**Kick-off: throw-away 10 µl pipette tips, sold loose in bags of 1000**

Our laboratory customers use a fresh tip for every sample so that nothing carries over. They want a plain tip, with no filter, for hand pipettes working from 0.1 to 10 µl. Plan for 100 million a year.

**Must fit**
- Pipette cone: 3.1 mm across at its end, widening 0.07 mm per mm. Its end seats 5 mm inside the tip. Say what happens with cones 0.02 mm over or 0.04 mm under size.
- Ejector sleeve: presses on the tip's mouth face outside 4 mm diameter. At least 2 mm of its stroke is left after contact.
- Rack: 4.0 mm holes at 9 mm pitch. Tips drop in under their own weight and hang no more than 30 mm below the deck.
- Vessels: the point reaches the bottom of 0.2 ml tubes (21 mm deep, 5 mm mouth) and 384-well plates (wells 3.3 mm wide, 11 mm deep).

**Must do**
- Seal at a push of 40 N or less, and hold a 5 kPa pressure difference.
- Survive a 70 N push into a racked tip, then eject at 45 N or less.
- Keep the top of a 10 µl sample at least 15 mm from the pipette.
- Let the user see the sample.
- Deliver 0.1 µl repeatably.

**Environment**
- Steam at 121 °C for 20 minutes, in the rack.
- Water, ethanol and dilute bleach.

**Cost and mass**
- No more than €3 a bag at the factory gate.
- No more than 0.15 g a tip; customers pay to burn the waste.

Processes and suppliers are open. I want a proposal with a verdict on every line above, including those that only a test can settle.

# The design

**Two pushes and one cone**

The liquid asks little of this part. The hand asks more. A user needs a seal at 40 N, may well push with 70 N, and must then get the tip off with 45 N. All of that happens in the first 5 mm of the bore, so I start there and measure heights from the mouth.

€3 for 1000 tips leaves 0.3 cent each. That rules out a separate rubber seal or a second soft material, since either adds a feed or a second shot to every tip. The tip has to be one piece that seals by its own stretch.

The material must be clear enough to see through and bear 121 °C steam, ethanol and bleach. Polystyrene softens near 100 °C. Polycarbonate takes the heat but costs more and dislikes repeated steam. Natural medical polypropylene does the job, and its modulus of about 1400 MPa lets a wall stretch a little under a hand push.

**Where the seal sits**

The obvious socket is a plain taper matching the cone: 3.4 mm at the mouth, narrowing 0.07 mm per mm. At 5 mm deep that bore is 3.05 mm and the cone's end 3.1 mm, so there is 0.05 mm of press on the diameter. With a 0.7 mm wall gripping over 4.5 mm of length, the squeeze is 2π × 1400 × 0.7 × 4.5 × 0.025 / 1.97 = 350 N. At a friction of 0.25 plus the taper's 0.035, seating takes 100 N. Thinning the wall to about 0.25 mm would bring it near 40 N, but then the end I want to fill from would be thinner than the long stem it feeds.

So only a ring grips. Its crest lies on the cone's taper 3.3 mm from the mouth. It is 0.8 mm wide and 0.04 mm high, and the wall on both sides stands back by that height. At the seat the wall clears the cone by 0.015 mm a side, enough to guide it without gripping. I estimate that about 1.3 mm of collar stretches with the ring, which gives a squeeze of 2π × 1400 × 0.70 × 1.29 × 0.025 / 1.97 = 101 N and a seating push of 29 N. At a friction of 0.3 it is 34 N. A flare, 4.0 mm wide and 0.5 mm deep, catches the cone, which then runs free until 4.3 mm.

The cone's half angle is 2° and the friction angle about 14°, so the tip stays on by itself. That also makes a hard push dangerous. With nothing to stop the cone, ejection follows the push by the ratio 0.215/0.285, and 70 N in means 53 N out. That misses the limit however stiff the wall is. I therefore end the socket with a ledge at 5.1 mm, where the bore drops to 2.5 mm. There the press is 0.057 mm, the squeeze 115 N, the push 33 N and the ejection force 115 × 0.215 = 25 N. Anything beyond 33 N goes into the ledge: 37 N on 2.6 mm², or 14 MPa. At a friction of 0.2 the ring carries less and the ledge sees 16 MPa.

Cones over size keep the ledge from lying deeper. At 5.2 mm, one 0.02 mm over would take 45 N to eject at a friction of 0.3, which is the whole limit, and would touch the guiding wall, which adds to that.

**Hanging in the rack**

The body below the deck is 3.85 mm across at its widest, which leaves 0.15 mm of play in the 4.0 mm hole. Above it the collar ends in a square shoulder at 5.3 mm, and the whole 70 N goes through that shoulder into the deck.

A solid collar 5.4 mm across would give a broad shoulder. It would also stiffen the ring's seat: with a wall of 1.05 mm the same sum gives 51 N to seat, over the limit. I keep the collar at 4.7 mm, falling to 4.6, and add six ribs 0.5 mm wide that span 5.4 mm. They add bearing without closing a thick hoop. Collar and rib ends together bear on 4.9 mm², so 70 N gives 14 MPa.

The ledge lies only 0.2 mm nearer the mouth than the shoulder. Its load crosses a neck 0.36 mm wide between the socket's corner and the root of the upper cone. That is 4.0 mm², and 43 N there is 11 MPa on average. The neck also bends, since the cone bears further in than the deck, and this sum leaves that out.

A flange 6.0 mm across and 0.9 mm thick stiffens the mouth and gives the ejector a face 1 mm wide. At 9 mm pitch it leaves 3 mm to the next tip.

**The long end**

The tube needs 21 mm of reach. I take 32 mm overall, so 26.7 mm hang below the shoulder.

One straight cone from shoulder to point would be simplest. With the same orifice, 10 µl would stand 13.4 mm high in it and leave 13.5 mm to the pipette. It would need about 2 mm more length to meet the 15 mm. A stem that stays wider near its point holds the sample lower. Mine runs from 2.6 mm across at 13 mm to about 1.8 mm at 30.4 mm with a 0.4 mm wall, then through a rounded bevel to 1.0 mm. Ten microlitres stand 9.1 mm high, 17.8 mm short of the ledge. An upper cone and a short blended step join the stem to the shoulder.

The orifice is 0.4 mm. Surface tension there can hold 4 × 0.072 / 0.0004 = 720 Pa, against 90 Pa for the sample's own head. Above the orifice the bore only widens until the ledge, so no pocket holds liquid back. The bevel leaves a small end face for a drop to cling to.

**Moulding it 100 million times**

Injection moulding is the only process I know that makes this bore at this price. A 64-cavity tool on a 5-second cycle gives 64 × 720 = 46,000 tips an hour, so one tool covers the year in about 2,200 hours.

The tool parts at the mouth. Every outside diameter falls toward the point, so one polished cavity draws off along the axis with no line down the tip. Flange rim and ribs have 0.7° of draft. The gate goes on the flange's rim, away from seal and sample. The melt then runs from the thick end to the thin one, and air must leave through vents at the point, which fills last. A long thin core would bend under the melt, so its nose runs through the orifice into a bush that centres it.

The sealing ring is an undercut of about 0.03 mm a side, under 2 % of its diameter. It keeps the tip on the core as the mould opens, and a stripper pushing on the flange then slides it off. Shrinkage needs care: 1.6 % of 3.17 mm is 0.05 mm, as much as the whole press at the seat. The core has to be finished to shrinkage measured on this resin.

Nothing is bought in but resin and packing, and nothing is assembled. Tips are moulded, stripped, cut from the gate, inspected, counted into bags and sealed.

**Check against the brief**

- **Cone seat, 5 mm:** met on a true cone, with the ledge 0.1 mm beyond. A cone 0.02 mm over size needs 40 N to get that deep, or 47 N at a friction of 0.3, but reaches the same sealing press 0.3 mm sooner.
- **Seal at 40 N or less:** met by calculation, 29 N, or 34 N at a friction of 0.3.
- **Hold 5 kPa:** to be tested.
- **70 N push:** to be tested. On a true cone the ledge sees 16 MPa and the shoulder 14 MPa, against a yield of about 30 MPa, but the bending in the neck beside the ledge isn't in these sums. It has to be worked out before release, with the 62 N that an undersize cone puts on the ledge, and the neck made thicker if it yields.
- **Eject at 45 N or less:** met by calculation, 25 N on a true cone, or 30 N at a friction of 0.3. A cone 0.02 mm over size gives 33 N, and 115 × 0.077 / 0.057 × 0.265 = 41 N at a friction of 0.3. The guiding wall is then barely clear, and a bore moulded 0.01 mm tight would give 115 × 0.087 / 0.057 × 0.265 = 47 N, a miss. The bore's lower limit must be set to rule that out, and ejection must be tested on the oversize cone.
- **Cone 0.04 mm under size:** the ring keeps only 0.017 mm of press at the ledge, so the 5 kPa seal must be tested on this cone. In a 70 N push with low friction the ledge takes about 62 N. With a 2.6 mm bore that would be 30 MPa, which is the yield. The 2.5 mm bore brings it to 25 MPa, and the ledge may still be marked. To be tested.
- **Ejector stroke, 2 mm:** met. The ring is free after 0.8 mm, or 1.1 mm on the oversize cone.
- **Rack:** met, 0.15 mm play and 26.7 mm below the deck. In worn or wider holes of 4.4 mm the shoulder keeps only 2.2 mm², and 70 N gives 32 MPa. Such racks will dent it. Whether customers use any is a question for the buyer; if they do, the ribs must reach further out.
- **Vessels:** met at the mouths, where the tip is 3.3 mm across in the tube and 2.3 mm in the well. How the tube narrows lower down isn't given, so that is to be tested.
- **Sample 15 mm from the pipette:** met, 17.8 mm.
- **Visible sample:** natural resin with a 0.4 mm wall; to be judged on first mouldings.
- **0.1 µl delivery:** to be tested. Such a drop is 0.58 mm across and the end face 1.0 mm, so it can cling and must be touched off on the vessel.
- **Steam and chemicals:** the resin bears all of them, and melts near 160 °C against the steam's 121 °C. That the tip keeps its shape isn't shown; straightness and the ring's size after steam are to be tested.
- **Mass, 0.15 g:** met. About 138 mm³ at 0.905 g/cm³ is 0.12 g.
- **€3 a bag:** not costed. One material, one shot, no assembly and 125 g of resin a bag serve it, but resin, tool, machine hours, inspection and packing must be priced before the line can be called met.

design.py (build123d, millimetres) builds the pieces and their assembly, and ends with product, the parts list, where each made piece names the folder of its shop programs. Its other words: bodies: what moves as one, the first standing still; order: each copy with the way it comes from, and how far; yearly: how many are made in a year; spec: the ratings, loads, sizes and flows of such a product.

FILE: design.py
"""10 µl pipette tip: one polypropylene moulding, standing on its mouth."""
from math import pi, radians, sqrt, tan

from build123d import *


# Outside; heights run from the mouth
LENGTH = 32
FLANGE_D, FLANGE_H, FLANGE_EDGE_R = 6, 0.9, 0.2
COLLAR_D, COLLAR_END_D, SHOULDER_Z = 4.7, 4.6, 5.3
RACK_HOLE_D, RACK_PLAY = 4, 0.15  # the standard "tip hole 10"
CONE_D = RACK_HOLE_D - RACK_PLAY
CONE_END_D, CONE_END_Z = 3.2, 12.2
STEM_D, STEM_Z = 2.6, 13
BEVEL_D, BEVEL_Z, POINT_D = 1.9, 30.4, 1
STEP_BLEND_R, BEVEL_BLEND_R = 0.8, 6
DRAFT = 0.7

# Ribs, whose ends rest on the rack's deck
RIB_COUNT = 6
RIB_W, RIB_SPAN, RIB_EDGE_R = 0.5, 5.4, 0.15

# Socket to the standard "tip 10", in which the pipette's "tip cone 10" seats 5 deep
SOCKET_D, SOCKET_TAPER = 3.4, 0.07
LEAD_IN_D, LEAD_IN_DEPTH = 4, 0.5
PIPETTE_END_D, SEAT_DEPTH = 3.1, 5

# Sealing ring: its crest lies on the standard's taper, and the wall stands back by its height and only guides.
# It also keeps the moulding on the core pin.
RING_Z = 3.3
RING_W, RING_H = 0.8, 0.04

# A ledge ends the taper just past the seat (the standard's runs on to 8), so that a hard push can't wedge the tip
STOP_DEPTH, STOP_BORE_D = SEAT_DEPTH + 0.1, 2.5

# Bore
WALL, ORIFICE_D = 0.4, 0.4


def taper_r(z):
    return (SOCKET_D - SOCKET_TAPER * z) / 2


def socket_r(z):
    return taper_r(z) + RING_H


def make_body():
    """The outside form: flange, ribbed collar, two cones and the bevelled point."""
    with BuildPart() as body:
        with BuildSketch(Plane.XZ) as outline:
            Polygon(
                (0, 0),
                (FLANGE_D / 2, 0),
                (FLANGE_D / 2 - FLANGE_H * tan(radians(DRAFT)), FLANGE_H),
                (COLLAR_D / 2, FLANGE_H),
                (COLLAR_END_D / 2, SHOULDER_Z),
                (CONE_D / 2, SHOULDER_Z),
                (CONE_END_D / 2, CONE_END_Z),
                (STEM_D / 2, STEM_Z),
                (BEVEL_D / 2, BEVEL_Z),
                (POINT_D / 2, LENGTH),
                (0, LENGTH),
                align=None,
            )
            fillet(outline.vertices().sort_by_distance((FLANGE_D / 2, FLANGE_H))[0], FLANGE_EDGE_R)
            fillet(outline.vertices().filter_by_position(Axis.Y, CONE_END_Z, STEM_Z), STEP_BLEND_R)
            fillet(outline.vertices().sort_by_distance((BEVEL_D / 2, BEVEL_Z))[0], BEVEL_BLEND_R)
        revolve(axis=Axis.Z)

        # Each bar across the collar gives two opposite ribs
        with BuildPart(mode=Mode.PRIVATE) as bar:
            with BuildSketch(Plane.XY.offset(FLANGE_H)):
                RectangleRounded(RIB_SPAN, RIB_W, RIB_EDGE_R)
            extrude(amount=SHOULDER_Z - FLANGE_H, taper=DRAFT)
        with PolarLocations(0, RIB_COUNT // 2, angular_range=180):
            add(bar.part)
    return body.part


def make_bore():
    """The passage from the mouth to the orifice."""
    with BuildPart() as bore:
        with BuildSketch(Plane.XZ) as outline:
            ring_from, ring_to = RING_Z - RING_W / 2, RING_Z + RING_W / 2
            with BuildLine():
                mouth = Polyline(
                    (0, LENGTH),
                    (0, 0),
                    (LEAD_IN_D / 2, 0),
                    (socket_r(LEAD_IN_DEPTH), LEAD_IN_DEPTH),
                    (socket_r(ring_from), ring_from),
                )
                ring = ThreePointArc(mouth @ 1, (taper_r(RING_Z), RING_Z), (socket_r(ring_to), ring_to))
                Polyline(
                    ring @ 1,
                    (socket_r(STOP_DEPTH), STOP_DEPTH),
                    (STOP_BORE_D / 2, STOP_DEPTH),
                    (CONE_END_D / 2 - WALL, CONE_END_Z),
                    (STEM_D / 2 - WALL, STEM_Z),
                    (BEVEL_D / 2 - WALL, BEVEL_Z),
                    (ORIFICE_D / 2, LENGTH),
                    mouth @ 0,
                )
            make_face()
            fillet(outline.vertices().filter_by_position(Axis.Y, CONE_END_Z, STEM_Z), STEP_BLEND_R)
            fillet(outline.vertices().sort_by_distance((BEVEL_D / 2, BEVEL_Z))[0], BEVEL_BLEND_R)
        revolve(axis=Axis.Z)
    return bore.part


def make_tip():
    with BuildPart() as tip:
        add(make_body())
        add(make_bore(), mode=Mode.SUBTRACT)
    return tip.part


if __name__ == "__main__":
    assembly = Compound(children=[
        Location((0, 0, 0)) * make_tip(),  # Tip-1
    ])

# Handling, mm and N. Drawing and delivering are the pipette's moves: nothing in the tip moves.
HANG = LENGTH - SHOULDER_Z
WEIGHT = 0.0012
MODULUS, FRICTION = 1400, 0.25  # PP, dry on the pipette's cone
TOUCH_DEPTH = round((SOCKET_D - PIPETTE_END_D) / SOCKET_TAPER, 2)
RING_WALL = (COLLAR_D + COLLAR_END_D) / 4 - socket_r(RING_Z)
RING_WALL_R = socket_r(RING_Z) + RING_WALL / 2
RING_BAND = 1.1 * sqrt(RING_WALL_R * RING_WALL)  # the length of collar that stretches with the ring
STOP_STRETCH = (STOP_DEPTH - TOUCH_DEPTH) * SOCKET_TAPER / 2
SQUEEZE = 2 * pi * MODULUS * RING_WALL * RING_BAND * STOP_STRETCH / RING_WALL_R
MOUNT_FORCE = round(SQUEEZE * (FRICTION + SOCKET_TAPER / 2))
EJECT_FORCE = round(SQUEEZE * (FRICTION - SOCKET_TAPER / 2))
FIRM_PUSH, STOP_GIVE = 45, 0.02  # the hand's push ends against the ledge
COLLAR_GRIP = [RIB_SPAN / 2, 0, (FLANGE_H + SHOULDER_Z) / 2]
FLANGE_FACE = [(LEAD_IN_D + FLANGE_D) / 4, 0, 0]

product = {
    "name": "10 µl pipette tip",
    "yearly": 100_000_000,
    "pieces": {"Tip": {"folder": "tip", "material": "PP medical", "finish": "clear"}},
    "bodies": {"tip": ["Tip-1"]},
    "order": [{"put": ["Tip-1"]}],
    "spec": {
        "size": [FLANGE_D, FLANGE_D, LENGTH],
        "grams": 0.12,
        "mates": [["Tip-1", "tip 10"]],
        "wetted": ["Tip-1"],
        "meets": ["water", "ethanol", "bleach", "autoclave"],
        "range_c": [4, 121],
        "flows": [{"of": "water", "bar": 0.05, "in": [0, 0, LENGTH - 0.2], "out": [0, 0, LEAD_IN_DEPTH], "bore": 0.35}],
        "acts": [
            {"act": "lift", "mate": "bench", "from": 0, "to": 30, "grip": "Tip-1", "at": COLLAR_GRIP,
             "by": ["weight"], "curve": [[0, WEIGHT], [30, WEIGHT]], "source": "worked"},
            {"act": "drop tip into rack", "mate": "tip hole 10", "from": 0, "to": HANG, "grip": "Tip-1", "at": COLLAR_GRIP,
             "by": ["weight"], "curve": [[0, -WEIGHT], [HANG, -WEIGHT]], "source": "worked"},
            {"act": "tip on", "mate": "tip cone 10", "from": 0, "to": STOP_DEPTH + STOP_GIVE, "grip": "Tip-1", "at": COLLAR_GRIP,
             "by": ["hoop stretch of the collar", "friction on the sealing ring", "the ledge"],
             "curve": [[0, 0], [TOUCH_DEPTH, 0], [STOP_DEPTH, MOUNT_FORCE], [STOP_DEPTH + STOP_GIVE, FIRM_PUSH]],
             "source": "worked"},
            {"act": "lift tip from rack", "mate": "tip hole 10", "from": HANG, "to": 0, "grip": "Tip-1", "at": COLLAR_GRIP,
             "by": ["weight"], "curve": [[HANG, WEIGHT], [0, WEIGHT]], "source": "worked"},
            {"act": "tip eject", "mate": "tip cone 10", "from": STOP_DEPTH, "to": 0, "grip": "Tip-1", "at": FLANGE_FACE,
             "by": ["friction on the sealing ring"],
             "curve": [[STOP_DEPTH, EJECT_FORCE], [TOUCH_DEPTH, 0], [0, 0]], "source": "worked"},
        ],
    },
}
